**Tray-carrying waiter robot for restaurants**

**Who needs it**
- Restaurants short of floor staff. Kitchen staff load a tray and pick a table. The robot follows a floor strip there, speaks to the guests and comes back.
- Guests should take it for a waiter: a figure with a head, holding the tray in its hands.
- We sell it from our catalogue, 300 a year.

**Carrying**
- Load: 10 kg at most, 5 kg usual.
- Flat serving area of at least 350 x 250 mm, with an edge at least 40 mm high.
- Tray rim 750 to 950 mm above the floor, for seated guests.
- The tray's front sinks less than 10 mm under full load.

**Moving**
- At least 0.7 m/s; stops within 0.5 m on the level, fully laden.
- Eight hours on one charge.
- Hard floors, often freshly mopped; ramps of 1 in 20; floor edges up to 5 mm.
- Stops for people ahead and behind. Staff can reach an emergency stop.

**Fitting in**
- No wider than 750 mm, no taller than 1,450 mm.
- Turns round within a circle of 1,300 mm.
- No more than 65 kg, so that two people can lift it into a van.
- Follows the 50 mm magnetic strip that we lay, and reads our 125 kHz floor cards at tables and ramps.

**Upkeep**
- Wiped down daily with a damp cloth.
- Batteries, fuses, electronics and drive motors can be reached without taking the body off.

**Our shop**
- We are a metalworking and electronics shop that also moulds and paints covers.
- We have no laminating room, and nobody to fill and sand joints by hand.

## Design

**A load held out in front**

The tray decides most of this robot. Hands that look natural hold it well ahead of the body, and 10 kg there wants to tip the machine forwards. I choose a bought stainless pan, 460 x 355 x 48 mm, with a flat floor of about 390 x 285. Its centre lies 378 mm ahead of the drive axle and its rim 837 mm above the floor.

The load cases follow. Ten kilos at the pan's centre is 98 N on a lever of 452 mm to the shoulders, or 44 N m. With pan, carrier and arms it comes to about 70 N m, 35 at each shoulder. My mass budget is 51 kg, but counting the pieces gives nearer 62, with 4 kg of ballast, so I work the floor loads with 72 kg laden.

**Turning between tables**

Two driven wheels on one axle steer by their difference in speed. Where does the axle go? At the rear, 176 mm behind the middle, the pan's corner would sweep a circle of about 1,510 mm. With the axle in the middle it sweeps 1,177, so the wheels go there, 512 mm apart, with four castors around them.

Six rigid feet won't all touch a real floor, so the drive wheels are sprung and the castors carry the rest. Each motor and wheel sits on a bent steel swing arm that moves the wheel about 8 mm up or down. The spring gives 62 N at 126 mm from the pivot. At the wheel, 90 mm from it, that is 87 N, and the unit's own weight brings it to about 110 N.

The pivot's height matters. Backing or braking takes load off a wheel in the ratio of pivot height to pivot distance. At 31 mm high and 90 mm ahead that is 0.34 of the pull, and both tyres pass 60 N at a friction of 0.3, my figure for a mopped floor. A pivot at axle height would leave 55 N. The ramp takes 35 N (706 N / 20) and rolling about 21 N (3 % of the weight), so I keep the low pivot.

The 42 mm gearmotors give 2.25 N m rated and 4.4 peak at 130 rpm. On 125 mm wheels that is 72 N together, 141 N at peak, and 0.85 m/s. Tail to tail they just fit: each is 151 mm long and their ends stand 10 mm apart. An Oldham coupling (4 N m rated, 8 peak) joins each to a 12 mm shaft in two 6201 bearings, so the gearhead carries no wheel load.

A spring-applied brake of 0.04 N m sits on each motor. Through the 43:1 gearing both hold 55 N at the tyres, more than the ramp's 35.

**Who carries the tray: skin or skeleton?**

The body could carry the arms, but a thin moulding would creep under 70 N m. I give the robot a skeleton instead. A 6 mm aluminium bottom plate carries pillars and two decks, and a welded steel mast, 40 x 40 x 2, rises from the upper one. At the mast's weakest section, the rear cable port, 70 N m makes about 30 MPa. A 32 x 3 steel tube passes through a clamp block on top and out to both shoulders.

The arms don't move. A powered shoulder would have to hold 35 N m all day, eight times a drive motor's peak, for a tray that only has to stay level. Machined aluminium balls and hands join stainless tubes at fixed angles, and screws through the tubes clock each joint.

The mast stands 74 mm behind the axle, which moves weight back against the tray.

**A body without a seam**

Formed halves would need a joint filled by hand on every robot, which the shop can't do. Rotational moulding makes dome, chest and shoulder deck as one hollow piece of 4 mm PA6, and the head as another. It asks for even walls, generous radii and a vent; in the head, a cap on the crown plugs it.

Nylon takes up moisture and can swell by 0.8 %. At shoulder height that is 7 mm. So the shell stands on the bottom plate alone, its rim screws in radial slots, and has 12 mm of room all round the shoulder beam. The head is fixed to the shell and touches the skeleton nowhere.

The other pieces follow the shop's trade. Hatches are formed from ABS and the visor from acrylic. Plates and brackets are laser-cut and bent, with tapped holes where a nut couldn't be held. Round parts are turned.

**Power and wiring**

Two 12 V, 22 Ah lead-acid batteries hold 528 Wh. At an average of 50 W that is 10.6 hours on paper, and 8.4 if I use four fifths of it.

The stop button cuts the drive relay and the brake coils and disables both motor drivers, while the logic stays on. It sits with the touch screen on the rear panel. Ultrasonic sensors look ahead and behind from the column.

Two track sensors look down 20 mm above the floor. The bottom plate is aluminium, so it leaves the strip's field alone. The card reader is screwed from below into a milled plastic frame, 20 mm from the aluminium around it.

The motors' power leads stay in the base. The base's signal leads and the 24 V feed for the logic climb inside the mast and come out below the main board. None runs through the arms.

**Building it and getting back in**

The chassis is built upwards: castors and ballast, battery shelf, pillars, decks, mast. The drive units go onto a plate of their own, which fourteen M4 screws hold from below. The card reader follows them. The body is lowered over the mast, then the beam slides through it sideways. Head, arms and pan follow, and the batteries go in last.

Service runs the same ways. Batteries and their fuses come out of the front hatch. Main fuse, breaker, relay and drivers are behind the rear one, and the main board is behind the rear panel. With the robot on blocks, the drive plate comes down with motors, springs and wheels. The card reader comes out below too, on a lead with 150 mm to spare.

**Check against the brief**

- Load of 10 kg: the mast's 30 MPa is far below yield, but the arms' joints need a proof load. Tipping is the narrow part. With the load centred and no ballast I estimate 95 N left on the rear castors, which would lift at about 1.3 m/s²; the brakes and rolling drag give 1.1. With all 10 kg in the pan's front half only about 76 N would be left, and they would lift at 1.0. So a 2 kg block of stainless bar, 60 x 50 and 86 mm long, stands over each rear castor, held by the castor's own screws. The pair puts 36 N on these castors, which makes that 112, and they would lift at about 1.5. On a dry floor the motors could brake harder, so the controller limits them to the brakes' 55 N. To be tested.
- Serving area and edge: met, about 390 x 285 mm and 48 mm high.
- Rim height: met, 837 mm.
- Sag: to be tested; I estimate 5 mm.
- Speed: met, 0.85 m/s.
- Stopping: 76 N on 72 kg gives 1.1 m/s² and 0.34 m, before the brake's own delay. To be tested.
- Eight hours: to be tested with new batteries, missed with aged ones. The 8.4 hours rest on a 50 W average and leave almost nothing for ageing batteries or the ballast's weight. Once aged to four fifths of their capacity, the batteries would last 6.8 hours, so larger ones or a lower draw must be worked out before release.
- Mopped ramp: 56 N needed, against 60 N of grip in reverse and 74 N forwards. Forwards it climbs steadily, with little left to speed up. In reverse it isn't shown, since the 4 N to spare rest on my figures for friction and drag. How much more load the springs can put on the drive wheels, without lifting the rear castors, has to be worked out. To be tested.
- 5 mm edges: missed at a creep under full load. The front castors carry about 350 N, and a 75 mm wheel needs 0.58 of its load to climb 5 mm: 200 N against 141. At 2.5 mm it needs 135 N, which takes nearly the motors' whole peak and a dry floor. Castors of 100 mm at this position would foul the body's rim. To the buyer: may a 100 mm wedge, 1 in 20 like the ramps, be laid with the strip at each edge?
- Stopping for people: missed at tray height, otherwise to be tested. The pan reaches about 470 mm ahead of the front sensors, which look out below it, so something at tray height alone isn't seen. A range sensor under the pan's front must cover that height, with a lead along one arm. Two things have to be worked out: a field that doesn't take every table for a person, and the lead's way into the body past the shoulder.
- Emergency stop: met, about 700 mm above the floor, though it can only be reached from behind.
- Width: met, 672 mm over the shoulders. Height: met, 1,304 mm.
- Turning circle: met, 1,177 mm.
- Mass: 62 kg by my count, 4 of them ballast, over my own budget but 3 kg under the limit, which the pan's sensor, the sensor covers and any larger batteries must share; to be weighed.
- Strip and cards: sensors for both are fitted; reading them is to be tested.
- Picking a table, speaking to guests and coming back: touch screen, voice module and start button are in the model; their working is to be tested.
- Wiping: missed until seals are added. The body has no seam, but the covers have no gaskets and the speaker's holes in the head are open. The wheel bearings have only their own lip seals against mop water, a weak spot. Hatches, visor and rear panel need gaskets, the speaker's holes a membrane and the bearings splash shields.
- Access with the body on: met for batteries, fuses, circuit boards, card reader and motors, though hatches need a hex key, and the drives and the reader need the robot on blocks. The reader's screws face down, since from above they would lie under the battery shelf. Missed for the ultrasonic sensors, which are glued in. They must be screwed to small covers that come off from outside, and the covers' seats and seals on the curved column have to be worked out.

**Not yet fit to carry soup past guests**

The model that follows has neither the pan's sensor nor the covers for the ultrasonic ones. The pan's sensor holds up its release, since hot dishes could land on someone. So do the missing seals, the choice of batteries, the buyer's answer on the floor edges and the sensor covers, which alter the body's mould.

design.py (build123d, millimetres) builds the pieces and their assembly, and ends with product, the parts list, where each made piece names the folder of its shop programs. Part 1 of 3:

FILE: design.py
"""Strip-following waiter robot. It faces -Y, its left arm is at +X, and the origin is on the floor under the axle."""

import functools
import math

from build123d import *


SIDES = (1, -1)  # left, right
ENDS = (-1, 1)  # front, rear
CLEAR = {3: 3.4, 4: 4.5, 5: 5.5, 6: 6.6, 8: 9}  # clearance holes, ISO 273
BEND_R = {2: 2, 3: 4, 4: 4}  # inside radius for each sheet thickness

# Body shell: dome, column and shoulder deck in one
WALL = 4
RIM_Z, RIM_R = 20, 10  # floor gap, rim radius
DOME_R, DOME_Z = 325, 10
COLUMN = [  # height, half width, front, back
    (200, 174, -80, 146), (300, 170, -82, 163), (400, 169, -84, 180), (500, 175, -85, 196), (600, 188, -86, 209),
    (700, 202, -88, 222), (800, 215, -91, 235), (900, 226, -94, 247), (1000, 235, -97, 258)]
WAIST_R = 14  # blend of column and dome
DECK_Z, DECK_R = 960, 45
SCOOP_Y, SCOOP_Z = -48, 926  # lowest point of the neckline
SCOOP_RING, SCOOP_R, SCOOP_TILT, SCOOP_BLEND = 180, 74, 30, 22
FLOOR_OPENING_D, RIM_SCREW_R, RIM_SCREWS, RIM_START = 600, 307, 6, 30
RIM_SLOT = (9, 4.5)  # radial slots in the bottom plate let the shell swell
RECESS, RECESS_R = 3, 5
HATCH_W, HATCH_H, HATCH_Z, HATCH_T = 330, 130, 128, 2.6
HATCH_SCREWS = (310, 110)
HATCH_HOLE, VISOR_HOLE = 5.8, 4.6  # wide holes under washers let the nylon shells swell by 0.8 %
INSERT_HEAD = (2, 0.8)  # over the shank, and thick; inserts under wide holes go in from behind and bear on their heads
HATCH_OPENING = (280, 114, 12)  # width, height, corner; a second hatch at the back opens on the power circuit
SONAR_Z, SONAR_D = (419, 448), 16  # a second pair looks out of the back
BEZEL_D, BEZEL_H, BEZEL_HOLE, BEZEL_L = 21, 1, 18.5, 7
KEY_X, KEY_Z = 135, 842
SWITCH_HOLE = 22.25  # 22 mm panel switches, IEC 60947-5-1
CHARGE_X, CHARGE_Z, CHARGE_HOLE = -30, 42, 16.25  # M16 charging socket, under the rear hatch and far from the castors
PANEL_W, PANEL_H, PANEL_T, PANEL_R = 200, 250, 2, 9
PANEL_Y, PANEL_Z, PANEL_LEAN, PANEL_DRAFT = 204, 768, 7, 40
PANEL_OPENING, PANEL_SCREWS, PANEL_SLOT = (176, 214, 12), (140, 234), (7, 4.5)  # radial slots let the shell swell
SCREEN_UP, SCREEN_BODY, SCREEN_BEZEL, SCREEN_SCREWS = 40, (166, 96, 28), (182, 124, 6), (120, 110)
STOP_AT, START_AT = (45, -68), (-45, -68)  # on the rear panel
SHELL_FLOAT = 12  # the shells stand on the bottom plate alone, and may be this far off the frame at the shoulders, in any direction

# Head
HEAD_R, HEAD_Y, HEAD_Z = 162, 108, 1140
EAR_X, EAR_TIP_R, EAR_ANGLE, EAR_DROP, EAR_BLEND = 200, 32, 34, 8, 5
NECK_D, COLLAR_H = 112, 8
DECK_HOLE, NECK_HOLE, NECK_PIN_R, NECK_PIN_D = 90, 70, 48.5, 3  # the beam's bolts go in through the deck's hole
COLLAR_PCD, NECK_PCD, NECK_SCREW_HOLE = 100, 81, 5  # four screws hold the collar to the deck, and four the head to the collar
COLLAR_SEAT, COLLAR_PORT_D, COLLAR_PORT_Y = (8.5, 4.5), 14, 25  # counterbores, and the way for the head's leads
VISOR_W, VISOR_H, VISOR_DROP, VISOR_T = 184, 120, 21, 2.65
VISOR_SIDE_R, VISOR_TOP_R, VISOR_R, VISOR_SCREWS = 680, 510, 14, (160, 82)
WINDOW = (150, 84, 20)  # behind the visor
CAP_D, CAP_H, CROWN_HOLE = 24, 2, 18
CAP_L = 6  # the cap plugs the moulding's vent
SPEAKER_Z, SPEAKER_CUT, SPEAKER_PITCH = 1150, 48, 42
GRILLE_D, GRILLE_PITCH = 6, 10  # sound holes in the back of the head
STAY_T, STAY_W, STAY_Y, STAY_TOE, STAY_TOP = 4, 56, 120, 90, 1180  # it stands on the collar, and carries eyes and speaker
STAY_SCREW_X, STAY_SCREW_Y = 18, 100
CLIP_X, CLIP_Z, CLIP_SCREW, CLIP_T = 22, 1050, 9.5, 1.2  # P-clips for the head's two leads
EYE_BOARD, EYE_Y, EYE_Z, EYE_SCREW_X = (140, 60), -2, 1121, 63
EYE_BRACKET_T, EYE_WEB_Z, EYE_FIX_X, EYE_FIX_Z = 3, 1103, 16, 1088
EYE_X, EYE_LEDS, EYE_PITCH = 36, (6, 5), 7  # two fields of red lamps
EYE_PLUG = (0, 20)

# Arms and tray
ARM_X, SHOULDER_Y, SHOULDER_Z = 278, 74, 898
UPPER_ARM, ARM_DROOP, FOREARM = 222, 18, 193  # shoulder to elbow, its slope, elbow to wrist
TUBE_D, TUBE_WALL, SOCKET_D, HAND_BORE = 32, 3, 32.2, 32.1  # precision tube, thick enough to stay round in the sockets; screws take up the play
SHOULDER_R, SHOULDER_FLAT = 58, 36
SHOULDER_NOSE, SHOULDER_NOSE_R = 82, 17.5  # the ball runs out in a cone along the upper arm
CUFF_D, CUFF_RING, CUFF_X = 64, (70, 4), 225.5  # collar between shoulder and chest, and its ring against the chest
CUFF_SPIGOT, CUFF_LAP = 12, 3  # it is glued into the chest, and ends free in a recess of the ball
SHOULDER_SCREW_AT, ELBOW_SCREW_AT, HAND_SCREW_AT = 50, 22, 36
ELBOW_R = 39
HAND_R, HAND_L, HAND_BELLY, HAND_NOSE = 36, 118, 42, 16
SLIT_W, SLIT_SAW_D, SLIT_SAW_AT = 4.5, 125, (50, 40)  # the saw runs in from both sides
GRUB_BORE, GRUB_L = 10, 40  # counterbore and length of the M8 set screws
GRUB_HOLE, GRUB_POINT = 8.2, 12.5  # each passes a tube's near wall, and presses the far one into the socket
WRIST_SEAT, WRIST_SCREW_L = 28, 55  # a screw through hand and tube draws the slit shut
SHOULDER_FLOOR, ELBOW_FLOOR, HAND_SOCKET = 30, 6, 50  # where the tubes end
BEAM_WALL, BEAM_PAST = 3, 24
CROSS_D, CROSS_L, CROSS_HEAD, CROSS_THREAD = 8, 50, (13, 5.5), (6, 11)  # shoulder screw ISO 7379 through ball and beam
CROSS_BORE = 13.5  # its counterbore, on top of the ball
EAR_AT, EAR_BORE, EAR_SCREW_L = 62, 11, 16  # a screw from below clamps the carrier's ear to the hand's upper jaw
TRAY_W, TRAY_D, TRAY_H, TRAY_Y, TRAY_T = 460, 355, 48, -378, 0.7
TRAY_RIM, TRAY_CORNER, TRAY_SLOPE = 11, 32, 15
CARRIER_T, CARRIER_KNEE, CARRIER_DROP, CARRIER_SLOPE = 4, 222, 42.5, 76
CARRIER_W, CARRIER_TIP, CARRIER_WAIST = 56, 20, 30
STUD_GRID, STUD_L, STUD_FLANGE, STUD_HOLE = (330, 240), 12, (5.5, 1), 6  # M4 weld studs under the pan, ISO 13918
STUD_NUT, STUD_NUT_FLANGE = (4, 7, 4.6), (10, 4, 0.8)  # serrated flange nut

# Chassis
PLATE_D, PLATE_T = 636, 6  # aluminium, which leaves the strip's field alone
PILLAR_D, PILLAR_GRID, LOWER_PILLAR, UPPER_PILLAR, PILLAR_THREAD = 16, (224, 224), 165, 74, 20
MIDDLE_DECK, MIDDLE_T = (380, 300, 50), 4
APRON_Y, APRON_W, APRON_Z = 202, 264, 103  # the deck is bent down behind the rear hatch, for switchgear and drivers
TAB_X, TAB_Y, TAB_W, TAB_Z = 121, -170, 38, 132  # and behind the front hatch, for the batteries' sockets
TOP_DECK, TOP_T = (256, 272, 24), 8
CASTOR_R, CASTOR_SPREAD = 237, (33, 42)  # front and rear pairs, so many degrees to each side of the strip
CASTOR_H, CASTOR_D, CASTOR_TRAIL, CASTOR_PITCH, CASTOR_WELL = 95, 75, 24, 48, 124
CASTOR_PLATE, CASTOR_RACE, CASTOR_W, CASTOR_HUB = (60, 60, 2), (40, 8), 25, 28
CASTOR_BRACKET_T, CASTOR_BRACKET, CASTOR_FEET = 4, (132, 196, 68), (178, 44)  # inside, over the feet, wide
BALLAST, BALLAST_Y = (60, 86, 50), 4  # a block on each rear castor's bracket keeps these castors down when the robot brakes
TRACK_Y, TRACK_SENSOR, TRACK_WINDOW = (-118, 170), (160, 30, 25), (172, 46, 4)
TRACK_BRACKET_T, TRACK_BRACKET, TRACK_FEET, TRACK_SCREWS = 2, (36, 80, 136), 66, 120
TRACK_SLOT = (9, 4.5)  # in the feet, which lie under the plate: a sensor is centred on the strip, and taken out, from below
READER_Y, READER, READER_WINDOW = 78, (86, 56, 16), (126, 96)  # its face is flush with the plate's underside, 20 from any metal
READER_FRAME, READER_FRAME_T, READER_BED, READER_FEET = (156, 104, 8), 16, 10, (140, 80)  # the reader is screwed up against the bed from below
BATTERY, BATTERY_Y, TERMINAL_Y, TERMINAL_Z = (167, 181, 77), 10.5, 72, 60  # 12 V 22 Ah, on its side
TERMINAL, TERMINAL_THREAD = (14, 6), 10  # M5 terminals
LINK, LINK_TAB, LINK_LEAD = (48, 18, 12), 2, 32  # fuse holder on each plus terminal, and where its lead leaves
INLET, INLET_FLANGE, INLET_SCREWS, INLET_POLES, INLET_Z = (16, 8.5, 10), (32, 12, 2.5), 24, 7.2, (163, 143)  # XT60
PLUG_NOSE, PLUG_L = (13.4, 6.2, 7.5), 16
SHELF_T, SHELF_BED, SHELF_W, SHELF_LEG_W, SHELF_FEET = 3, 160, 194, 60, (230, 140)
SHELF_FRONT, SHELF_LEAD, SHELF_LEAD_ANGLE = -267, 16, 25  # it runs on to the hatch and ends in a lead-in
GUIDE_W, GUIDE_H, GUIDE_Y = 176, 16, (-140, 140)  # side guides keep the terminals off the pillars
STRAP_W, STRAP_T, STRAP_SLOT = 25, 1.5, (32, 5)  # the strap runs through the shelf, under it and over both batteries
RAIL_Z, RAIL, RAIL_SCREWS = 130, (90, 35, 7.5), 74  # top-hat rail EN 60715
MODULE, MODULE_NOSE, MODULE_TERMINALS = (18, 84, 44), (45, 62), 64  # fuse holder, breaker and relay
CLAMP, CLAMP_X, CLAMPS, ENTRY_H = (6.2, 72, 44), 14, 5, (12, 30)  # terminal blocks; heights at which wires enter
MAST_W, MAST_WALL, MAST_PLATE_T, MAST_FOOT, MAST_BOLTS, LOOM_HOLE = 40, 2, 6, 110, 80, 32
MAST_PORTS = (((1, 0, 0), 600), ((-1, 0, 0), 600), ((0, 1, 0), 560))  # wall and height of each lead-out
RACK, RACK_T, RACK_Z, RACK_WINDOW = (170, 194, 6), 3, 757, (36, 70, 6)  # board plate, on the mast behind the rear panel
BLOCK, BLOCK_BELOW, BLOCK_SCREWS, BEAM_BOLT_X, BEAM_BOLT_HOLE = (100, 64, 56), 32, (76, 48), 14, 8.2
BLOCK_SLIT = 2  # the rear bolts and the beam's own draw the block tight on the beam
GROMMET_HOLE, GROMMET_BORE, GROMMET_FLANGE = 20, 15, (25, 2)
DECK_BUSHINGS = [(122, 30), (-122, 30), (140, -105)]  # left and right signal leads, battery leads

# Drive units; X runs outward along the axle
WHEEL_D, WHEEL_W, WHEEL_X = 125, 32, 256
HUB_L, TYRE_T = 34, 10
WHEEL_WELL, WELL_X = (62, 136), 250
BAY_W, BAY_Y, BAY_SLOT, BAY_R = 92, (-107, 68), 52, 6  # both drive units go in from below, through a bay each and a slot for the motors
DRIVE_T, DRIVE_W, DRIVE_LAP = 5, 468, 20  # the plate that carries them and closes the opening; its width between the wheels
DRIVE_SCREWS = [(30, -36), (90, -36), (90, 36), (134, 78), (246, 78), (134, -117), (246, -117)]  # of its left half
MOTOR_X, MOTOR_D, GEARHEAD_L, MOTOR_L, ENCODER_L = 156, 42, 50, 67, 14
BRAKE_D, BRAKE_L = 37, 20  # spring-applied, on the motor's rear shaft
MOTOR_PILOT, MOTOR_PCD, MOTOR_SHAFT_D, MOTOR_SHAFT_L = 25, 32, 8, 22
COUPLING_X, COUPLING_D, COUPLING_L, COUPLING_GRUB = 165, 25, 30, 6
SWING_T, SWING_INSIDE, SWING_TOP, SWING_RANGE = 4, 60, 40, 5
SWING_CHEEK = [(-40, SWING_TOP), (-40, 26), (-101, -23), (-101, -44), (26, -26), (58, 14), (58, SWING_TOP)]
PIVOT_Y, PIVOT_Z, PIVOT_D, BUSH_D, BUSH_FLANGE = -90, 31, 10, 12, 1  # the pivot lies low, so that braking takes little load off the wheel
PIVOT_BRACKET_T, PIVOT_BRACKET_W, PIVOT_SCREWS, PIVOT_PLAY = 3, 28, 36, 0.8
PIN_D, PIN_HEAD = PIVOT_D - 0.05, (14, 3)
CLIP_GROOVE, CLIP_W = 8, 1.05  # DIN 6799
BEARING_ID, BEARING_OD, BEARING_W, BEARING_X, SPACER_L = 12, 32, 10, 210, 4  # 6201-2RS
HOUSING_D, HOUSING_X, HOUSING_L, HOUSING_THROAT = 40, 204, 34, 27
FLANGE_D, FLANGE_T, FLANGE_PCD = 64, 6, 52
CIRCLIP_GROOVE, CIRCLIP_W = 33.7, 1.3  # DIN 472 32 x 1.2
SHAFT_X, SHAFT_END_D, SHAFT_COLLAR, SHAFT_THREAD = 182, 10, (16, 4), 16
THICK_WASHER = (17, 6.4, 3)  # DIN 7349
KEY_W, KEY_L, KEYWAY_DEPTH = 4, 14, 2.5  # DIN 6885 A; the keyway ends short of the end screw's thread
POST_Y, POST_D, POST_SHOULDER, POST_SLOT, POST_THREAD = 36, 10, 69, (12, 26), 14
BUMP_D, BUMP_T, SLEEVE_L, SLEEVE_FLANGE, SLEEVE_SPIGOT = 20, 4, 54, (40, 4), (32, 5)
SPRING_D, SPRING_WIRE, SPRING_COILS, SPRING_L, SPRING_FREE = 38, 2.5, 8, 66, 122  # 62 N, for 110 N on each wheel; the castors carry the rest

# Electrics
BOARD_T, STANDOFF_H, BOARD_EDGE = 1.6, 10, 5
MAIN_BOARD, MAIN_AT = (150, 100), (0, -41)  # on the board plate, seen from behind
MAIN_PLUGS = {  # each kind of unit has a socket of its own series and number of pins
    "supply": (-50, 41), "eyes": (-33, 41), "radio": (-15, 41), "screen": (7, 41), "rear sonar": (28, 41), "voice": (49, 41),
    "start": (-50, -41), "left driver": (-31, -41), "relay": (-10, -41), "charger": (10, -41), "right driver": (30, -41), "stop": (50, -41),
    "left brake": (-58, -20), "left encoder": (-67, -20), "reader": (-67, 0), "front sonar": (-67, 20),
    "right brake": (58, -20), "right encoder": (67, -20), "front track": (67, 0), "rear track": (67, 20)}
DRIVER_BOARD, DRIVER_AT = (76, 66), (88, 139)
DRIVER_PLUGS = {"signal": (0, 28), "power": (0, 13), "motor": (0, -26)}
CONVERTER, CONVERTER_AT = (58, 40, 20), (-60, 56, 90)  # place and turn on the board plate
RADIO, RADIO_AT = (50, 32, 16), (0, 56, 0)
VOICE, VOICE_AT = (60, 44, 18), (60, 56, 90)
CASE_EAR, CASE_EAR_T = 6, 2  # a case's screws stand this far off its ends
SPEAKER_W, SPEAKER_T, SPEAKER_DEEP, SPEAKER_MAGNET = 52, 2, 32, (40, 14)
SONAR_L, SONAR_BOARD = 12, (20, 48)
STOP_BARREL, KEY_BARREL, CONTACT_L = 13, 16, 32  # behind the panel
CABLE_BEND = 3.5  # bend radius in diameters

SCREWS = {
    "Motor screw": "ISO4762 M4x10", "Housing screw": "ISO4762 M4x10", "Coupling screw": "ISO4026 M4x8", "Wheel screw": "ISO4762 M6x16",
    "Castor screw": "ISO7380 M6x16", "Ballast screw": "ISO4762 M6x65", "Castor bracket screw": "ISO4762 M4x10", "Pivot bracket screw": "ISO4762 M4x8", "Shelf screw": "ISO4762 M4x8",
    "Sensor screw": "ISO7380 M4x8", "Plate screw": "ISO7380 M4x8", "Deck screw": "ISO7380 M4x6", "Module screw": "ISO7380 M4x6",
    "Reader screw": "ISO7380 M4x8", "Frame screw": "ISO7380 M4x20", "Socket screw": "ISO4762 M3x6",
    "Drive plate screw": "ISO10642 M4x10", "Terminal screw": "ISO7380 M5x10", "Cable clip screw": "ISO7380 M4x8",
    "Post foot screw": "ISO10642 M5x16", "Pillar screw": "ISO7380 M8x20", "Post screw": "ISO4762 M6x16", "Board screw": "ISO4762 M3x6",
    "Deck bolt": "ISO4762 M8x100", "Mast bolt": "ISO4762 M8x25", "Block bolt": "ISO4762 M6x65", "Beam bolt": "ISO4762 M8x55",
    "Rim screw": "ISO7380 M4x10", "Hatch screw": "ISO7380 M3x8", "Panel screw": "ISO7380 M4x6", "Screen screw": "ISO7045 M3x6",
    "Stay screw": "ISO4762 M6x16", "Speaker screw": "ISO7045 M3x6", "Collar screw": "ISO4762 M4x10", "Head screw": "ISO7380 M4x12",
    "Eye bracket screw": "ISO4762 M4x8", "Eye board screw": "ISO7045 M3x6", "Visor screw": "ISO7380 M3x8",
    "Arm screw": f"ISO4026 M8x{GRUB_L}", "Wrist screw": f"ISO4762 M6x{WRIST_SCREW_L}", "Hand screw": f"ISO4762 M6x{EAR_SCREW_L}"}
CAPTIVE = {"Hatch screw": (9, 0.8), "Visor screw": (7, 0.5), "Head screw": (9, 0.8)}  # diameter and thickness of a screw's captive washer
HEADS = {  # diameter and height
    "ISO4762": {3: (5.5, 3), 4: (7, 4), 6: (10, 6), 8: (13, 8)}, "ISO7045": {3: (5.6, 2.4)}, "ISO10642": {4: (9, 2.5), 5: (11.2, 3.1)},
    "ISO7380": {3: (5.7, 1.65), 4: (7.6, 2.2), 5: (9.5, 2.75), 6: (10.5, 3.3), 8: (14, 4.4)}}

# Worked out from the above
PLATE_Z = RIM_Z - PLATE_T
DRIVE_Z = PLATE_Z - DRIVE_T
TRACK_Z = PLATE_Z - TRACK_BRACKET_T
TRACK_TOP = RIM_Z + TRACK_SENSOR[2]
MIDDLE_Z = RIM_Z + LOWER_PILLAR
MIDDLE_TOP = MIDDLE_Z + MIDDLE_T
TOP_Z = MIDDLE_TOP + UPPER_PILLAR
MAST_Z = TOP_Z + TOP_T
BLOCK_Z = SHOULDER_Z - BLOCK_BELOW
BLOCK_TOP = BLOCK_Z + BLOCK[2]
MAST_L = BLOCK_Z - MAST_Z - 2 * MAST_PLATE_T
SHELF_Z = CASTOR_H + CASTOR_BRACKET_T + SHELF_T  # its front lies on the castor brackets
AXLE_Z = WHEEL_D / 2
SPRING_Z = AXLE_Z + SWING_TOP
POST_TOP = SPRING_Z + SPRING_L + SLEEVE_FLANGE[1]
SWING_W = SWING_INSIDE + 2 * SWING_T
SWING_X = MOTOR_X + SWING_W / 2
FORK_INSIDE = SWING_W + 2 * BUSH_FLANGE + PIVOT_PLAY
FORK_W = FORK_INSIDE + 2 * PIVOT_BRACKET_T
CLIP_AT, PIN_L = FORK_W + 0.5 + CLIP_W, FORK_W + 5
INNER_SPACER, OUTER_SPACER = (SHAFT_COLLAR[0], BEARING_ID + 0.1, SPACER_L), (BEARING_OD - 0.1, HOUSING_THROAT, SPACER_L)
SLEEVE_BORE, BEZEL_SPIGOT, CAP_SPIGOT = POST_D + 0.2, BEZEL_HOLE - 0.1, CROWN_HOLE - 0.2
DECK_SPIGOT, NECK_SPIGOT = DECK_HOLE - 0.3, NECK_HOLE - 0.3
HUB_X = BEARING_X + 2 * BEARING_W + SPACER_L
KEY_AT = HUB_X + 2 + KEY_L / 2
ARM_WAY = Vector(0, -math.cos(math.radians(ARM_DROOP)), -math.sin(math.radians(ARM_DROOP)))  # down the upper arm
ARM_UP = Vector(0, ARM_WAY.Z, -ARM_WAY.Y)
ELBOW_Y, ELBOW_Z = SHOULDER_Y + UPPER_ARM * ARM_WAY.Y, SHOULDER_Z + UPPER_ARM * ARM_WAY.Z
WRIST_Y = ELBOW_Y - FOREARM
BEAM_HALF = ARM_X + BEAM_PAST - 0.5
UPPER_TUBE_L = UPPER_ARM - SHOULDER_FLOOR - ELBOW_FLOOR
FORE_TUBE_L = FOREARM - ELBOW_FLOOR + HAND_SOCKET
GRUB_SEAT = GRUB_L - GRUB_POINT  # top of a set screw, from the tube's axis
CUFF_HOLE, CUFF_BORE, CUFF_ROOM = CUFF_D + 0.2, TUBE_D + 2 * SHELL_FLOAT, CUFF_D + 2 * SHELL_FLOAT
CUFF_L = ARM_X - SHOULDER_FLAT + CUFF_LAP - CUFF_X
CUFF_FLOOR = SHOULDER_FLAT - CUFF_LAP - SHELL_FLOAT  # of the recess, from the ball's centre
CROSS_FLOOR = CROSS_L / 2 + 1  # the screw's head seats, and its shoulder ends short of the thread
CROSS_END = CROSS_L / 2 + CROSS_THREAD[1] + 2
HAND_ARC = (HAND_R**2 + (HAND_L - HAND_BELLY - HAND_NOSE) ** 2 - HAND_NOSE**2) / (2 * (HAND_R - HAND_NOSE))
CARRIER_AT = Vector(0, WRIST_Y - EAR_AT, ELBOW_Z + (SLIT_W - CARRIER_T) / 2)
EAR_THREAD = EAR_SCREW_L - CARRIER_T + SLIT_W / 2 + 2  # from the hand's axis
TRAY_Z = CARRIER_AT.Z - CARRIER_DROP + CARRIER_T / 2
NECK_Z = DECK_Z + COLLAR_H
NECK_L = HEAD_Z - NECK_Z
STAY_Z = NECK_Z + WALL
CROWN_Z = HEAD_Z + math.sqrt(HEAD_R**2 - (CROWN_HOLE / 2) ** 2)
PANEL = Plane((0, PANEL_Y, PANEL_Z), (-1, 0, 0), (0, math.cos(math.radians(PANEL_LEAN)), -math.sin(math.radians(PANEL_LEAN))))
UP, DOWN, FRONT, BACK = (0, 0, 1), (0, 0, -1), (0, -1, 0), (0, 1, 0)
FROM_BASE = (Align.CENTER, Align.CENTER, Align.MIN)
FROM_TOP = (Align.CENTER, Align.CENTER, Align.MAX)


def seat(at, way, x=None):
    """A place at a point, with its Z along way."""
    return Plane(at, x_dir=x, z_dir=way).location


def corners(w, h, x=0, y=0):
    return [(x + i * w / 2, y + j * h / 2) for j in (-1, 1) for i in (-1, 1)]


def ring(d, count, start=0):
    return [(d / 2 * math.cos(a), d / 2 * math.sin(a)) for a in (math.radians(start + 360 * k / count) for k in range(count))]


def case_screws(size, x=0, y=0, turn=0):
    return [(x + u, y + v) for u, v in ring(size[0] + 2 * CASE_EAR, 2, turn)]


def board_screws(size, at=(0, 0)):
    return corners(size[0] - 2 * BOARD_EDGE, size[1] - 2 * BOARD_EDGE, *at)


def within(places, *inner):
    return [p * q for p in places for q in inner]


def spots(points, z=0):
    return [Pos(*p, z) for p in points]


def half_section(points):
    """A closed outline of (radius, height) points, to revolve about Z."""
    with BuildSketch(Plane.XZ) as section:
        Polygon(*points, align=None)
    return section.sketch


def folded(plane, t, *middle):
    """The section of bent sheet along a middle line."""
    with BuildSketch(plane) as section:
        with BuildLine():
            FilletPolyline(*middle, radius=BEND_R[t] + t / 2)
        trace(line_width=t)
    return section.sketch


def hat(t, inside, over, height):
    """A top-hat section that stands on Z = 0, height to the top's underside."""
    half = [(over / 2, t / 2), (inside / 2 + t / 2, t / 2), (inside / 2 + t / 2, height + t / 2)]
    return folded(Plane.XZ, t, *half, *[(-x, z) for x, z in reversed(half)])


def on_ball(r, x, z, centre=0):
    """A place on the front of a sphere, with Z along the normal."""
    way = Vector(x, -math.sqrt(r**2 - x**2 - (z - centre) ** 2), z - centre)
    return seat(way + Vector(0, 0, centre), way)


# Hole patterns that two pieces share
RIM_HOLES = ring(2 * RIM_SCREW_R, RIM_SCREWS, RIM_START)
PILLARS = corners(*PILLAR_GRID)
POSTS = [(s * SWING_X, POST_Y) for s in SIDES]
CASTOR_MOUNTS = [Rot(0, 0, 90 * (e + 1) - e * s * spread) * Pos(0, -CASTOR_R) for e, spread in zip(ENDS, CASTOR_SPREAD) for s in SIDES]
CASTOR_AT = [tuple(p.position)[:2] for p in CASTOR_MOUNTS]
CASTOR_HOLES = [tuple(p.position)[:2] for p in within(CASTOR_MOUNTS, *spots(corners(*CASTOR_FEET)))]
PIVOT_HOLES = [(s * SWING_X + i * PIVOT_SCREWS / 2, PIVOT_Y) for s in SIDES for i in (-1, 1)]
SHELF_HOLES = corners(*SHELF_FEET)
TRACKS = [(0, y) for y in TRACK_Y]
TRACK_HOLES = [(0, y + e * TRACK_FEET / 2) for y in TRACK_Y for e in ENDS]
READER_HOLES = corners(*READER_FEET, 0, READER_Y)
DRIVE_HOLES = [(s * x, y) for s in SIDES for x, y in DRIVE_SCREWS]
PLATE_TAPS = {4: CASTOR_HOLES + DRIVE_HOLES + SHELF_HOLES + TRACK_HOLES + READER_HOLES}
DRIVE_SINKS = {4: DRIVE_HOLES, 5: POSTS}
APRON, TAB = seat((0, APRON_Y, 0), BACK, (-1, 0, 0)), seat((TAB_X, TAB_Y, 0), FRONT, (1, 0, 0))  # outer faces, with Y upward
RAIL_HOLES = [(s * RAIL_SCREWS / 2, RAIL_Z) for s in SIDES]
DRIVERS = [(-s * DRIVER_AT[0], DRIVER_AT[1]) for s in SIDES]
DRIVER_HOLES = [p for at in DRIVERS for p in board_screws(DRIVER_BOARD, at)]
INLET_HOLES = [(s * INLET_SCREWS / 2, z) for z in INLET_Z for s in SIDES]
RACK_TAPS = {3: board_screws(MAIN_BOARD, MAIN_AT), 4: case_screws(CONVERTER, *CONVERTER_AT) + case_screws(RADIO, *RADIO_AT) + case_screws(VOICE, *VOICE_AT)}
STUDS = corners(*STUD_GRID, 0, TRAY_Y)
MAST_HOLES = corners(MAST_BOLTS, MAST_BOLTS, 0, SHOULDER_Y)
COLLAR_HOLES, NECK_HOLES = ring(COLLAR_PCD, 4, 45), ring(NECK_PCD, 4, 45)
STAY_HOLES = [(s * STAY_SCREW_X, STAY_SCREW_Y - HEAD_Y) for s in SIDES]
COLLAR = Pos(0, HEAD_Y, DECK_Z)
COLLAR_SEATS = within([COLLAR], *spots(COLLAR_HOLES))
EYE_SCREWS = [(s * EYE_SCREW_X, 0) for s in SIDES]
HATCHES = [Rot(0, 0, 0), Rot(0, 0, 180)]
HATCH_HOLES = [on_ball(DOME_R - RECESS, x, z, DOME_Z) for x, z in corners(*HATCH_SCREWS, 0, HATCH_Z)]
HATCH_SEATS = within(HATCHES, *HATCH_HOLES)
VISOR_SEATS = [on_ball(HEAD_R - RECESS, x, z) for x, z in corners(*VISOR_SCREWS, 0, -VISOR_DROP)]
PANEL_SEATS = [PANEL.location * Pos(p) for p in corners(*PANEL_SCREWS)]
CHARGE_SEAT = Rot(0, 0, 180) * on_ball(DOME_R, -CHARGE_X, CHARGE_Z, DOME_Z)
GRILLE = [(0, 0), *[p for k in (1, 2, 3) for p in ring(2 * k * GRILLE_PITCH, 6 * k)]]
GRILLE_SEATS = [Rot(0, 0, 180) * on_ball(HEAD_R, x, z + SPEAKER_Z - HEAD_Z) for x, z in GRILLE]


# ---------------------------------------------------------------- shells

def recess(outline, r, centre, w, square=False):
    """What a cover's seat takes from a sphere of radius r; with w, the same seen from inside a wall of w."""
    with BuildPart() as tool:
        with BuildSketch(Plane.XZ.offset(r / 4)):
            add(outline(RECESS_R + w))
            scale(by=1 + RECESS_R / r, about=(0, centre, 0))
        extrude(amount=r)
        with Locations((0, 0, centre)):
            Sphere(r - RECESS - w, rotation=(0, 0, 90), mode=Mode.SUBTRACT)
        coves = tool.faces().filter_by(GeomType.SPHERE).edges()
        fillet(coves + tool.edges().filter_by(Axis.Y) if square else coves, RECESS_R + w)
    return tool.part


def hatch_outline(grow=0):
    with BuildSketch() as outline:
        with Locations((0, HATCH_Z)):
            Rectangle(HATCH_W + 2 * grow, HATCH_H + 2 * grow)
    return outline.sketch


def visor_outline(grow=0):
    with BuildSketch() as outline:
        Rectangle(2 * VISOR_W, 2 * VISOR_H)
        for s in SIDES:
            for centre, r in (((s * (VISOR_SIDE_R - VISOR_W / 2), -VISOR_DROP), VISOR_SIDE_R), ((0, s * (VISOR_TOP_R - VISOR_H / 2) - VISOR_DROP), VISOR_TOP_R)):
                with Locations(Location(centre, 45)):
                    Circle(r + grow, mode=Mode.INTERSECT)
        fillet(outline.vertices(), VISOR_R + grow)
    return outline.sketch


def panel_pocket(w):
    """The flat for the rear panel, which runs out to both sides."""
    grow = 6 + 2 * w * math.tan(math.radians(45 - PANEL_DRAFT / 2))
    with BuildPart() as pocket:
        with BuildSketch(PANEL.offset(-w)):
            Rectangle(2 * PANEL_W, PANEL_H + grow)
        extrude(amount=50, taper=-PANEL_DRAFT)
        fillet(pocket.faces().sort_by(Axis(PANEL.origin, PANEL.z_dir))[0].edges().filter_by(Axis.X), RECESS_R + w)
    return pocket.part


@functools.cache
def body_form(w):
    """The body as a solid: its outside for w = 0, the room in it for w = WALL."""
    tilt = math.radians(SCOOP_TILT)
    with BuildPart() as form:
        for z, half, front, back in COLUMN:
            with BuildSketch(Plane.XY.offset(z)):
                with Locations((0, (front + back) / 2)):
                    Ellipse((back - front) / 2 - w, half - w, rotation=90)
        loft()
        split(bisect_by=Plane.XY.offset(DECK_Z - w), keep=Keep.BOTTOM)
        fillet(form.faces().sort_by(Axis.Z)[-1].edges(), DECK_R - w)
        with Locations(Location((0, SCOOP_Y + SCOOP_RING * math.cos(tilt), SCOOP_Z + SCOOP_R + SCOOP_RING * math.sin(tilt)), (SCOOP_TILT, 0, 0))):
            Torus(SCOOP_RING, SCOOP_R + w, rotation=(0, 0, 90), mode=Mode.SUBTRACT)  # neckline
        fillet(form.faces().filter_by(GeomType.TORUS)[0].edges(), SCOOP_BLEND - w)
        with BuildSketch(Plane.YZ) as dome:
            with Locations((0, DOME_Z)):
                Circle(DOME_R - w)
            with Locations((0, RIM_Z + w)):
                Rectangle(DOME_R + 1, DOME_R, align=Align.MIN, mode=Mode.INTERSECT)
            fillet(dome.vertices().sort_by(Axis.X)[-1], RIM_R - w)
        revolve(axis=Axis.Z)
        fillet(form.edges().filter_by_position(Axis.Z, COLUMN[0][0], COLUMN[2][0]), WAIST_R + w)
        with Locations(*HATCHES):
            add(recess(hatch_outline, DOME_R, DOME_Z, w, square=True), mode=Mode.SUBTRACT)
        add(panel_pocket(w), mode=Mode.SUBTRACT)
    return form.part


@functools.cache
def on_column(x, z, side):
    """A place on the column's front (-1) or back (1), with Z along the normal."""
    hits = body_form(0).find_intersection_points(Axis((x, 0, z), BACK))
    return seat(*max(hits, key=lambda hit: side * hit[0].Y))


def sonar_faces():
    """Front and back, midway between the transducers of a pair."""
    middle = sum(SONAR_Z) / 2
    front, back = on_column(0, SONAR_Z[1] + BEZEL_D / 2, -1).position.Y, Plane(on_column(0, middle, 1))
    return [seat((0, front, middle), FRONT, (1, 0, 0)), seat(back.origin, back.z_dir, (-1, 0, 0))]


def sonar_seats():
    return within(sonar_faces(), *[Pos(0, e * (SONAR_Z[1] - SONAR_Z[0]) / 2) for e in ENDS])


def body_holes():
    """Each drilled hole of the body: its mouth and its diameter. Inserts take a hole 1 mm over their thread."""
    return [
        *[(p, 4) for p in HATCH_SEATS], *[(p, 5) for p in PANEL_SEATS + COLLAR_SEATS], *[(seat((*p, RIM_Z), DOWN), 5) for p in RIM_HOLES],
        *[(p, BEZEL_HOLE) for p in sonar_seats()], (on_column(KEY_X, KEY_Z, 1), SWITCH_HOLE), (CHARGE_SEAT, CHARGE_HOLE),
        (Pos(0, HEAD_Y + NECK_PIN_R, DECK_Z), NECK_PIN_D + 0.2)]


def make_body():
    with BuildPart() as body:
        add(body_form(0))
        add(body_form(WALL), mode=Mode.SUBTRACT)
        with Locations((0, 0, RIM_Z)):
            Cylinder(FLOOR_OPENING_D / 2, 3 * WALL, mode=Mode.SUBTRACT)
        with Locations(COLLAR):
            Cylinder(DECK_HOLE / 2, 3 * WALL, mode=Mode.SUBTRACT)
        with Locations((0, SHOULDER_Y, SHOULDER_Z)):
            Cylinder(CUFF_HOLE / 2, 2 * ARM_X, rotation=(0, 90, 0), mode=Mode.SUBTRACT)
        with BuildSketch(Plane.XZ):
            with Locations((0, HATCH_Z)):
                RectangleRounded(*HATCH_OPENING)
        extrude(amount=DOME_R, both=True, mode=Mode.SUBTRACT)
        with BuildSketch(Plane.XZ.offset(-SHOULDER_Y)):
            with Locations((0, PANEL_Z)):
                RectangleRounded(*PANEL_OPENING)
        extrude(amount=-DOME_R, mode=Mode.SUBTRACT)
        for mouth, d in body_holes():
            with Locations(mouth):
                Cylinder(d / 2, 3 * WALL, mode=Mode.SUBTRACT)
    return body.part


@functools.cache
def head_form(w):
    """The head as a solid about its centre: its outside for w = 0, the room in it for w = WALL."""
    slope, root = math.radians(EAR_ANGLE), 0.8 * HEAD_R
    ear_r = lambda x: EAR_TIP_R + (EAR_X - x) * math.tan(slope) - w / math.cos(slope)
    with BuildPart() as form:
        Sphere(HEAD_R - w, rotation=(0, 0, 90))
        for s in SIDES:
            with Locations(seat((s * root, 0, -EAR_DROP), (s, 0, 0), BACK)):
                Cone(ear_r(root), ear_r(EAR_X - w), EAR_X - w - root, align=FROM_BASE)
            fillet(form.edges(Select.NEW), EAR_BLEND + w)
            fillet(form.faces().sort_by(Axis.X)[-1 if s > 0 else 0].edges(), EAR_BLEND - w)
        Cylinder(NECK_D / 2 - w, NECK_L - w, rotation=(0, 0, 90), align=FROM_TOP)
        fillet(form.edges(Select.NEW), 2 + w)
        add(recess(visor_outline, HEAD_R, 0, w), mode=Mode.SUBTRACT)
    return form.part


def head_holes():
    return [*[(p, 4) for p in VISOR_SEATS], *[(p, GRILLE_D) for p in GRILLE_SEATS], (Pos(0, 0, HEAD_R), CROWN_HOLE),
            *[(seat((*p, -NECK_L), DOWN), NECK_SCREW_HOLE) for p in NECK_HOLES], (seat((0, NECK_PIN_R, -NECK_L), DOWN), NECK_PIN_D + 0.2)]


def make_head():
    with BuildPart() as head:
        add(head_form(0))
        add(head_form(WALL), mode=Mode.SUBTRACT)
        with Locations((0, 0, -NECK_L)):
            Cylinder(NECK_HOLE / 2, 3 * WALL, mode=Mode.SUBTRACT)
        with BuildSketch(Plane.XZ):
            with Locations((0, -VISOR_DROP)):
                RectangleRounded(*WINDOW)
        extrude(amount=HEAD_R, mode=Mode.SUBTRACT)
        for d in {d for _, d in head_holes()}:
            with Locations(*[mouth for mouth, size in head_holes() if size == d]):
                Cylinder(d / 2, 3 * WALL, mode=Mode.SUBTRACT)
    return head.part


def domed_cover(outline, r, centre, t, screws, hole):
    with BuildPart() as cover:
        with Locations((0, 0, centre)):
            Sphere(r - RECESS + t, rotation=(0, 0, 90))
            Sphere(r - RECESS, rotation=(0, 0, 90), mode=Mode.SUBTRACT)
        with BuildSketch(Plane.XZ):
            add(outline)
        extrude(amount=r + t, mode=Mode.INTERSECT)
        with Locations(*screws):
            Cylinder(hole / 2, 3 * t, mode=Mode.SUBTRACT)
    return cover.part


def make_hatch():
    return domed_cover(hatch_outline(), DOME_R, DOME_Z, HATCH_T, HATCH_HOLES, HATCH_HOLE)


def make_visor():
    return domed_cover(visor_outline(), HEAD_R, 0, VISOR_T, VISOR_SEATS, VISOR_HOLE)


def make_neck_collar():
    with BuildPart() as collar:
        Cylinder(NECK_D / 2, COLLAR_H, align=FROM_BASE)
        chamfer(collar.edges().filter_by(GeomType.CIRCLE), 0.5)
        Cylinder(DECK_SPIGOT / 2, WALL, align=FROM_TOP)
        Cylinder(NECK_SPIGOT / 2, COLLAR_H + WALL, align=FROM_BASE)
        chamfer(collar.edges().group_by(Axis.Z)[0] + collar.edges().group_by(Axis.Z)[-1], 1)
        with Locations(*spots(COLLAR_HOLES, COLLAR_H)):
            CounterBoreHole(NECK_SCREW_HOLE / 2, COLLAR_SEAT[0] / 2, COLLAR_SEAT[1])
        for points, d in ((NECK_HOLES, 4), (STAY_HOLES, 6), ([(0, NECK_PIN_R)], NECK_PIN_D), ([(0, COLLAR_PORT_Y)], COLLAR_PORT_D)):
            with Locations(*points):
                Hole(d / 2)
    return collar.part


def make_crown_cap():
    with BuildPart() as cap:
        Cylinder(CAP_D / 2, CAP_H, align=FROM_BASE)
        Cylinder(CAP_SPIGOT / 2, CAP_L, align=FROM_TOP)
        chamfer(cap.edges().group_by(Axis.Z)[0] + cap.edges().group_by(Axis.Z)[-1], 1)
    return cap.part


def make_sensor_bezel():
    with BuildPart() as bezel:
        Cylinder(BEZEL_D / 2, BEZEL_H, align=FROM_BASE)
        Cylinder(BEZEL_SPIGOT / 2, BEZEL_L, align=FROM_TOP)
        chamfer(bezel.edges().group_by(Axis.Z)[0] + bezel.edges().group_by(Axis.Z)[-1], 0.4)
        Hole(SONAR_D / 2)
    return bezel.part


def make_rear_panel():
    with BuildPart() as panel:
        with BuildSketch():
            RectangleRounded(PANEL_W, PANEL_H, PANEL_R)
            with Locations((0, SCREEN_UP)):
                RectangleRounded(SCREEN_BODY[0] + 1, SCREEN_BODY[1] + 1, 2, mode=Mode.SUBTRACT)
            for spots, d in ((corners(*SCREEN_SCREWS, 0, SCREEN_UP), CLEAR[3]), ((STOP_AT, START_AT), SWITCH_HOLE)):
                with Locations(*spots):
                    Circle(d / 2, mode=Mode.SUBTRACT)
            with Locations(*[Location((x, y), math.degrees(math.atan2(y, x))) for x, y in corners(*PANEL_SCREWS)]):
                SlotOverall(*PANEL_SLOT, mode=Mode.SUBTRACT)
        extrude(amount=PANEL_T)
    return panel.part


def make_head_stay():
    toe, y = STAY_Z + STAY_T / 2, STAY_Y + STAY_T / 2
    with BuildPart() as stay:
        extrude(folded(Plane.YZ, STAY_T, (STAY_TOE, toe), (y, toe), (y, STAY_TOP)), STAY_W / 2, both=True)
        fillet(stay.edges().filter_by(Axis.Y).group_by(Axis.Z)[-1], 5)
        with BuildSketch(Plane.XZ):
            for spots, d in (([(0, SPEAKER_Z)], SPEAKER_CUT), (corners(SPEAKER_PITCH, SPEAKER_PITCH, 0, SPEAKER_Z), 3),
                             ([(s * EYE_FIX_X, EYE_FIX_Z) for s in SIDES], 4), ([(s * (CLIP_X - CLIP_SCREW), CLIP_Z) for s in SIDES], 4)):
                with Locations(*spots):
                    Circle(d / 2)
        extrude(amount=-2 * STAY_Y, mode=Mode.SUBTRACT)
        with Locations(*[(x, HEAD_Y + y, STAY_Z + STAY_T) for x, y in STAY_HOLES]):
            Hole(CLEAR[6] / 2, STAY_T)
    return stay.part


def make_eye_bracket():
    t, front, back = EYE_BRACKET_T, EYE_Y + STANDOFF_H + EYE_BRACKET_T / 2, STAY_Y - EYE_BRACKET_T / 2
    with BuildPart() as bracket:
        extrude(folded(Plane.YZ, t, (back, EYE_FIX_Z - 8), (back, EYE_WEB_Z), (front, EYE_WEB_Z), (front, EYE_Z + 8)), STAY_W / 2, both=True)
        with BuildSketch(Plane.XZ.offset(-front)):  # cross bar for the eye board
            with Locations((0, EYE_Z)):
                RectangleRounded(2 * EYE_SCREW_X + 12, 16, 4)
        extrude(amount=t / 2, both=True)
        with Locations(*[seat((s * EYE_SCREW_X, front, EYE_Z), FRONT) for s in SIDES]):
            Hole(1.5, t)  # M3
        with Locations(*[seat((s * EYE_FIX_X, back, EYE_FIX_Z), FRONT) for s in SIDES]):
            Hole(CLEAR[4] / 2, t)
    return bracket.part


# ---------------------------------------------------------------- arms and tray

def socket_section(floor, mouth, d):
    """A tube's socket along Z, with its lead-in."""
    r = d / 2
    return half_section([(0, floor), (r, floor), (r, mouth - 0.5), (r + 1.5, mouth + 1), (r + 1.5, mouth + 10), (0, mouth + 10)])


def mouth_of(r):
    return math.sqrt(r**2 - (SOCKET_D / 2 + 0.5) ** 2)


def socket(floor, mouth, d=SOCKET_D):
    with BuildPart() as room:
        revolve(socket_section(floor, mouth, d), Axis.Z)
    return room.part


def grub_hole():
    """A counterbored M8 hole along Z, from a tube's axis."""
    with BuildPart() as hole:
        Cylinder(4, GRUB_SEAT + 1, align=FROM_BASE)
        with Locations((0, 0, GRUB_SEAT + 1)):
            Cylinder(GRUB_BORE / 2, SHOULDER_R, align=FROM_BASE)
    return hole.part


def shoulder_flank():
    """Where a shoulder's cone leaves its ball, as (radius, length)."""
    angle = math.atan2(SHOULDER_NOSE_R, SHOULDER_NOSE) + math.acos(SHOULDER_R / math.hypot(SHOULDER_NOSE_R, SHOULDER_NOSE))
    return SHOULDER_R * math.sin(angle), SHOULDER_R * math.cos(angle)


def make_left_shoulder():
    """About the ball's centre, with Z down the upper arm."""
    with BuildPart() as ball:
        with BuildSketch(Plane.YZ.rotated((0, 0, 180))):
            with BuildLine():
                ThreePointArc((0, -SHOULDER_R), (SHOULDER_R, 0), shoulder_flank())
                Polyline(shoulder_flank(), (SHOULDER_NOSE_R, SHOULDER_NOSE), (0, SHOULDER_NOSE), (0, -SHOULDER_R))
            make_face()
        revolve(axis=Axis.Z)
        split(bisect_by=Plane.YZ.offset(-SHOULDER_FLAT))
        with Locations(seat((0, 0, 0), (-1, 0, 0))):
            add(socket(-BEAM_PAST, CUFF_FLOOR), mode=Mode.SUBTRACT)
            with Locations((0, 0, CUFF_FLOOR)):  # room for the collar
                Cylinder(CUFF_ROOM / 2, SHOULDER_FLAT, align=FROM_BASE, mode=Mode.SUBTRACT)
        add(socket(SHOULDER_FLOOR, SHOULDER_NOSE), mode=Mode.SUBTRACT)
        with Locations(seat((0, 0, SHOULDER_SCREW_AT), BACK)):
            add(grub_hole(), mode=Mode.SUBTRACT)
        with Locations(seat((0, SHOULDER_R, 0), BACK)):
            CounterBoreHole(CROSS_D / 2, CROSS_BORE / 2, SHOULDER_R - CROSS_L / 2, SHOULDER_R + CROSS_FLOOR)
        with Locations(seat((0, -SHOULDER_R, 0), FRONT)):  # its thread is tapped from below
            CounterBoreHole(CROSS_THREAD[0] / 2, GRUB_BORE / 2, SHOULDER_R - CROSS_END, SHOULDER_R)
    return ball.part


def make_right_shoulder():
    with BuildPart() as ball:
        add(make_left_shoulder())
        mirror(about=Plane.YZ, mode=Mode.REPLACE)
    return ball.part


def make_shoulder_collar():
    """Z runs outward from the chest."""
    with BuildPart() as collar:
        Cylinder(CUFF_D / 2, CUFF_SPIGOT, align=FROM_TOP)
        Cylinder(CUFF_D / 2, CUFF_L, align=FROM_BASE)
        chamfer(collar.edges().group_by(Axis.Z)[0] + collar.edges().group_by(Axis.Z)[-1], 1)
        Cylinder(CUFF_RING[0] / 2, CUFF_RING[1], align=FROM_BASE)
        Hole(CUFF_BORE / 2)
    return collar.part


def make_elbow():
    with BuildPart() as ball:
        Sphere(ELBOW_R, rotation=(90, 0, 0))
        for way, screw in ((Vector(FRONT), Vector(UP)), (-ARM_WAY, -ARM_UP)):
            with Locations(seat((0, 0, 0), way)):
                add(socket(ELBOW_FLOOR, mouth_of(ELBOW_R)), mode=Mode.SUBTRACT)
            with Locations(seat(way * ELBOW_SCREW_AT, screw)):
                add(grub_hole(), mode=Mode.SUBTRACT)
    return ball.part


def hand_outline():
    """Wrist edge, the point where flank and nose meet, and tip, as (radius, length)."""
    wrist = (HAND_R - HAND_ARC + math.sqrt(HAND_ARC**2 - HAND_BELLY**2), 0)
    k = HAND_NOSE / (HAND_ARC - HAND_NOSE)
    return wrist, (k * (HAND_ARC - HAND_R), HAND_L - HAND_NOSE + k * (HAND_L - HAND_NOSE - HAND_BELLY)), (0, HAND_L)

def make_hand():
    wrist, nose, tip = hand_outline()
    with BuildPart() as hand:
        with BuildSketch(Plane.YZ):
            with BuildLine():
                Polyline(tip, (0, 0), wrist)
                flank = ThreePointArc(wrist, (HAND_R, HAND_BELLY), nose)
                TangentArc(nose, tip, tangent=flank % 1)
            make_face()
        revolve(axis=Axis.Z)
        with Locations(seat((0, 0, 0), DOWN)):
            add(socket(-HAND_SOCKET, 0, HAND_BORE), mode=Mode.SUBTRACT)
        with Locations(seat((0, HAND_R, HAND_SCREW_AT), BACK)):
            CounterBoreHole(CLEAR[6] / 2, EAR_BORE / 2, HAND_R - WRIST_SEAT, HAND_R)
            Hole(3)  # M6 in the lower jaw
        with BuildSketch(Plane.XZ):  # slit for the carrier's ear
            with Locations(*[(s * SLIT_SAW_AT[0], SLIT_SAW_AT[1]) for s in SIDES]):
                Circle(SLIT_SAW_D / 2)
            Rectangle(SLIT_SAW_D, 2 * SLIT_SAW_AT[1])
        extrude(amount=SLIT_W / 2, both=True, mode=Mode.SUBTRACT)
        with Locations(seat((0, 0, EAR_AT), FRONT)):
            Cylinder(EAR_BORE / 2, HAND_R, align=FROM_BASE, mode=Mode.SUBTRACT)
            add(tapped_hole(6, EAR_THREAD), mode=Mode.SUBTRACT)
    return hand.part


def tube(d, bore, length):
    with BuildPart() as piece:
        Cylinder(d / 2, length, align=FROM_BASE)
        Hole(bore / 2)
    return piece.part


def arm_tube(length, holes):
    """holes: the mouth, diameter and depth of each."""
    with BuildPart() as piece:
        add(tube(TUBE_D, TUBE_D - 2 * TUBE_WALL, length))
        for mouth, d, depth in holes:
            with Locations(mouth):
                Cylinder(d / 2, depth, align=FROM_TOP, mode=Mode.SUBTRACT)
    return piece.part


def on_tube(z, way):
    return seat(Vector(way) * TUBE_D / 2 + (0, 0, z), way)


def upper_arm_holes():
    return [(on_tube(z, way), GRUB_HOLE, TUBE_D / 4) for z, way in ((SHOULDER_SCREW_AT - SHOULDER_FLOOR, BACK), (UPPER_TUBE_L + ELBOW_FLOOR - ELBOW_SCREW_AT, FRONT))]


def forearm_holes():
    return [(on_tube(ELBOW_SCREW_AT - ELBOW_FLOOR, BACK), GRUB_HOLE, TUBE_D / 4), (on_tube(FORE_TUBE_L - HAND_SOCKET + HAND_SCREW_AT, BACK), CLEAR[6], TUBE_D)]


def make_upper_arm():
    return arm_tube(UPPER_TUBE_L, upper_arm_holes())


def make_forearm():
    return arm_tube(FORE_TUBE_L, forearm_holes())


def beam_holes():
    """Mouth and diameter of each hole through the beam."""
    r = TUBE_D / 2
    return [*[(Pos(s * BEAM_BOLT_X, 0, r), BEAM_BOLT_HOLE) for s in SIDES], *[(seat(Vector(s * ARM_X, 0, 0) + ARM_UP * r, ARM_UP), CROSS_D) for s in SIDES]]


def make_shoulder_beam():
    with BuildPart() as beam:
        with BuildSketch(Plane.YZ):
            Circle(TUBE_D / 2)
            Circle(TUBE_D / 2 - BEAM_WALL, mode=Mode.SUBTRACT)
        extrude(amount=BEAM_HALF, both=True)
        for mouth, d in beam_holes():
            with Locations(mouth):
                Hole(d / 2, TUBE_D)
    return beam.part


def make_shoulder_block():
    top = BLOCK[2] - BLOCK_BELOW
    with BuildPart() as block:
        with Locations((0, 0, top)):
            Box(*BLOCK, align=FROM_TOP)
        Cylinder(SOCKET_D / 2, BLOCK[0], rotation=(0, 90, 0), mode=Mode.SUBTRACT)
        chamfer(block.edges().filter_by(GeomType.CIRCLE), 0.5)
        with Locations(*[(x, y, top) for x, y in corners(*BLOCK_SCREWS)]):
            Hole(CLEAR[6] / 2)
        with Locations(*[(s * BEAM_BOLT_X, 0, top) for s in SIDES]):
            Hole(BEAM_BOLT_HOLE / 2, top)
            Hole(4)  # M8 under the beam
        Box(BLOCK[0], BLOCK[1], BLOCK_SLIT, align=(Align.CENTER, Align.MIN, Align.CENTER), mode=Mode.SUBTRACT)
    return block.part


def make_tray_carrier():
    heel = CARRIER_KNEE - CARRIER_DROP / math.tan(math.radians(CARRIER_SLOPE))
    half = [(ARM_X + CARRIER_TIP / 2, 0), (CARRIER_KNEE, 0), (heel, -CARRIER_DROP)]
    with BuildPart() as carrier:
        extrude(folded(Plane.XZ, CARRIER_T, *half, *[(-x, z) for x, z in reversed(half)]), CARRIER_W / 2, both=True)
        with BuildSketch(Plane.XY.offset(-CARRIER_DROP)) as rails:  # two tapered rails, out to the pan's studs
            front, back = (TRAY_Y - CARRIER_AT.Y + e * (STUD_GRID[1] / 2 + 12) for e in ENDS)
            side = [(12, front), (CARRIER_W / 2, -CARRIER_W / 2), (CARRIER_W / 2, CARRIER_W / 2), (12, back)]
            with GridLocations(STUD_GRID[0], 0, 2, 1):
                Polygon(*side, *[(-x, y) for x, y in reversed(side)], align=None)
            fillet(rails.vertices().filter_by(lambda v: abs(v.Y) > CARRIER_W), 10)
            with Locations(*[(x, y - CARRIER_AT.Y) for x, y in STUDS]):
                Circle(STUD_HOLE / 2, mode=Mode.SUBTRACT)
        extrude(amount=CARRIER_T / 2, both=True)
        with BuildSketch(Plane.XY.offset(-CARRIER_DROP)):  # the middle carries little
            with GridLocations(0, CARRIER_WAIST + CARRIER_W, 1, 2):
                RectangleRounded(STUD_GRID[0] - CARRIER_W - 20, CARRIER_W, 12)
        extrude(amount=CARRIER_T, both=True, mode=Mode.SUBTRACT)
        with BuildSketch():  # the ears narrow to pass the forearms' ends
            with GridLocations(2 * ARM_X, CARRIER_TIP + CARRIER_W, 2, 2):
                RectangleRounded(TUBE_D + 6, CARRIER_W, 2)
            with GridLocations(2 * ARM_X, 0, 2, 1):
                Circle(CLEAR[6] / 2)
        extrude(amount=CARRIER_T, both=True, mode=Mode.SUBTRACT)
    return carrier.part


def make_tray():
    lean = 2 * TRAY_H * math.tan(math.radians(TRAY_SLOPE))
    w, d, r = TRAY_W - 2 * TRAY_RIM - lean, TRAY_D - 2 * TRAY_RIM - lean, TRAY_CORNER - lean / 2
    with BuildPart() as pan:
        with BuildSketch(Plane.XY.offset(TRAY_H)):  # flat rim
            RectangleRounded(TRAY_W, TRAY_D, TRAY_CORNER + TRAY_RIM)
        extrude(amount=-3)
        fillet(pan.faces().sort_by(Axis.Z)[-1].edges(), 1.4)
        with BuildSketch(Plane.XY.offset(TRAY_H - TRAY_T)):  # its edge is rolled down
            RectangleRounded(TRAY_W - 4, TRAY_D - 4, TRAY_CORNER + TRAY_RIM - 2)
        extrude(amount=-3, mode=Mode.SUBTRACT)
        for t, mode in ((0, Mode.ADD), (TRAY_T, Mode.SUBTRACT)):
            with BuildPart(mode=mode) as bowl:
                with BuildSketch(Plane.XY.offset(t)):
                    RectangleRounded(w - 1.5 * t, d - 1.5 * t, r - 0.75 * t)
                extrude(amount=TRAY_H, taper=-TRAY_SLOPE)
                fillet(bowl.edges().group_by(Axis.Z)[0], 12 - t)
    return pan.part


# ---------------------------------------------------------------- chassis

def plate(outline, t, holes):
    """Flat plate with groups of round holes: (diameter, centres)."""
    with BuildPart() as piece:
        with BuildSketch():
            add(outline)
            for d, spots in holes:
                with Locations(*spots):
                    Circle(d / 2, mode=Mode.SUBTRACT)
        extrude(amount=t)
    return piece.part


def rounded(w, h, r):
    with BuildSketch() as outline:
        RectangleRounded(w, h, r)
    return outline.sketch


def drive_bays(lap=0):
    """Both swing arms' bays, and the motors' slot between them."""
    with BuildSketch() as bays:
        Rectangle(2 * SWING_X, BAY_SLOT + 2 * lap)
        with Locations(*[(s * SWING_X, sum(BAY_Y) / 2) for s in SIDES]):
            Rectangle(BAY_W + 2 * lap, BAY_Y[1] - BAY_Y[0] + 2 * lap)
    return bays.sketch


def make_bottom_plate():
    with BuildSketch() as opening:
        add(drive_bays())
        with GridLocations(2 * WELL_X, 0, 2, 1):
            Rectangle(*WHEEL_WELL)
        Rectangle(READER_WINDOW[0], READER_Y + READER_WINDOW[1] / 2, align=(Align.CENTER, Align.MIN))
        fillet(opening.vertices(), BAY_R)
    with BuildSketch() as outline:
        Circle(PLATE_D / 2)
        add(opening.sketch, mode=Mode.SUBTRACT)
        with Locations(*TRACKS):
            RectangleRounded(*TRACK_WINDOW, mode=Mode.SUBTRACT)
        with PolarLocations(RIM_SCREW_R, RIM_SCREWS, RIM_START):
            SlotOverall(*RIM_SLOT, mode=Mode.SUBTRACT)
    return plate(outline.sketch, PLATE_T, [(CASTOR_WELL, CASTOR_AT), (CLEAR[8], PILLARS), *PLATE_TAPS.items()])


def make_drive_plate():
    with BuildSketch() as outline:
        add(drive_bays(DRIVE_LAP))
        with GridLocations(DRIVE_W + WHEEL_WELL[0], 0, 2, 1):
            Rectangle(*WHEEL_WELL, mode=Mode.SUBTRACT)
        with Locations((0, READER_Y)):
            Rectangle(*READER_WINDOW, mode=Mode.SUBTRACT)
        fillet(outline.vertices(), BAY_R)
    with BuildPart() as carrier:
        add(plate(outline.sketch, DRIVE_T, [(4, PIVOT_HOLES)]))
        for d, points in DRIVE_SINKS.items():
            with Locations(*[seat((*p, 0), DOWN) for p in points]):
                CounterSinkHole(CLEAR[d] / 2, HEADS["ISO10642"][d][0] / 2, counter_sink_angle=90)
    return carrier.part


def make_middle_deck():
    t, low = MIDDLE_T, Pos(0, 0, -MIDDLE_Z)
    with BuildPart() as deck:
        add(plate(rounded(*MIDDLE_DECK), t, [(CLEAR[8], PILLARS), (CLEAR[6], POSTS), (GROMMET_HOLE, DECK_BUSHINGS)]))
        for e, x, y, w, z in ((-1, TAB_X, TAB_Y, TAB_W, TAB_Z), (1, 0, APRON_Y, APRON_W, APRON_Z)):
            extrude(folded(Plane.YZ.offset(x), t, (e * (MIDDLE_DECK[1] / 2 - t), t / 2), (y - e * t / 2, t / 2), (y - e * t / 2, z - MIDDLE_Z)), w / 2, both=True)
        for face, points, d in ((APRON, RAIL_HOLES, 4), (APRON, DRIVER_HOLES, 3), (TAB, INLET_HOLES, 3)):
            with Locations(*within([low * face], *spots(points))):
                Hole(d / 2, t)
        with BuildSketch(Plane(low * TAB)):
            with Locations(*[(0, z) for z in INLET_Z]):
                RectangleRounded(INLET[0] + 0.6, INLET[1] + 0.6, 1)
        extrude(amount=-t, mode=Mode.SUBTRACT)
    return deck.part


def make_top_deck():
    return plate(rounded(*TOP_DECK), TOP_T, [(CLEAR[8], PILLARS + MAST_HOLES), (LOOM_HOLE, [(0, SHOULDER_Y)])])


def make_board_plate():
    with BuildSketch() as outline:
        RectangleRounded(*RACK)
        with Locations(*[(s * RACK[0] / 4, MAIN_AT[1]) for s in SIDES]):
            RectangleRounded(*RACK_WINDOW, mode=Mode.SUBTRACT)
    return plate(outline.sketch, RACK_T, RACK_TAPS.items())


def make_reader_frame():
    with BuildSketch() as outline:
        RectangleRounded(*READER_FRAME)
        RectangleRounded(READER[0] + 1, READER[1] + 1, 3, mode=Mode.SUBTRACT)
    with BuildPart() as frame:
        add(plate(outline.sketch, READER_FRAME_T, [(CLEAR[4], corners(*READER_FEET)), (4, case_screws(READER))]))
        with BuildSketch():  # room for the reader's ears, open below
            RectangleRounded(READER[0] + 4 * CASE_EAR, 16, 5)
        extrude(amount=READER_BED, mode=Mode.SUBTRACT)
    return frame.part


def make_mast_foot():
    return plate(rounded(MAST_FOOT, MAST_FOOT, 12), MAST_PLATE_T, [(CLEAR[8], corners(MAST_BOLTS, MAST_BOLTS)), (LOOM_HOLE, [(0, 0)])])
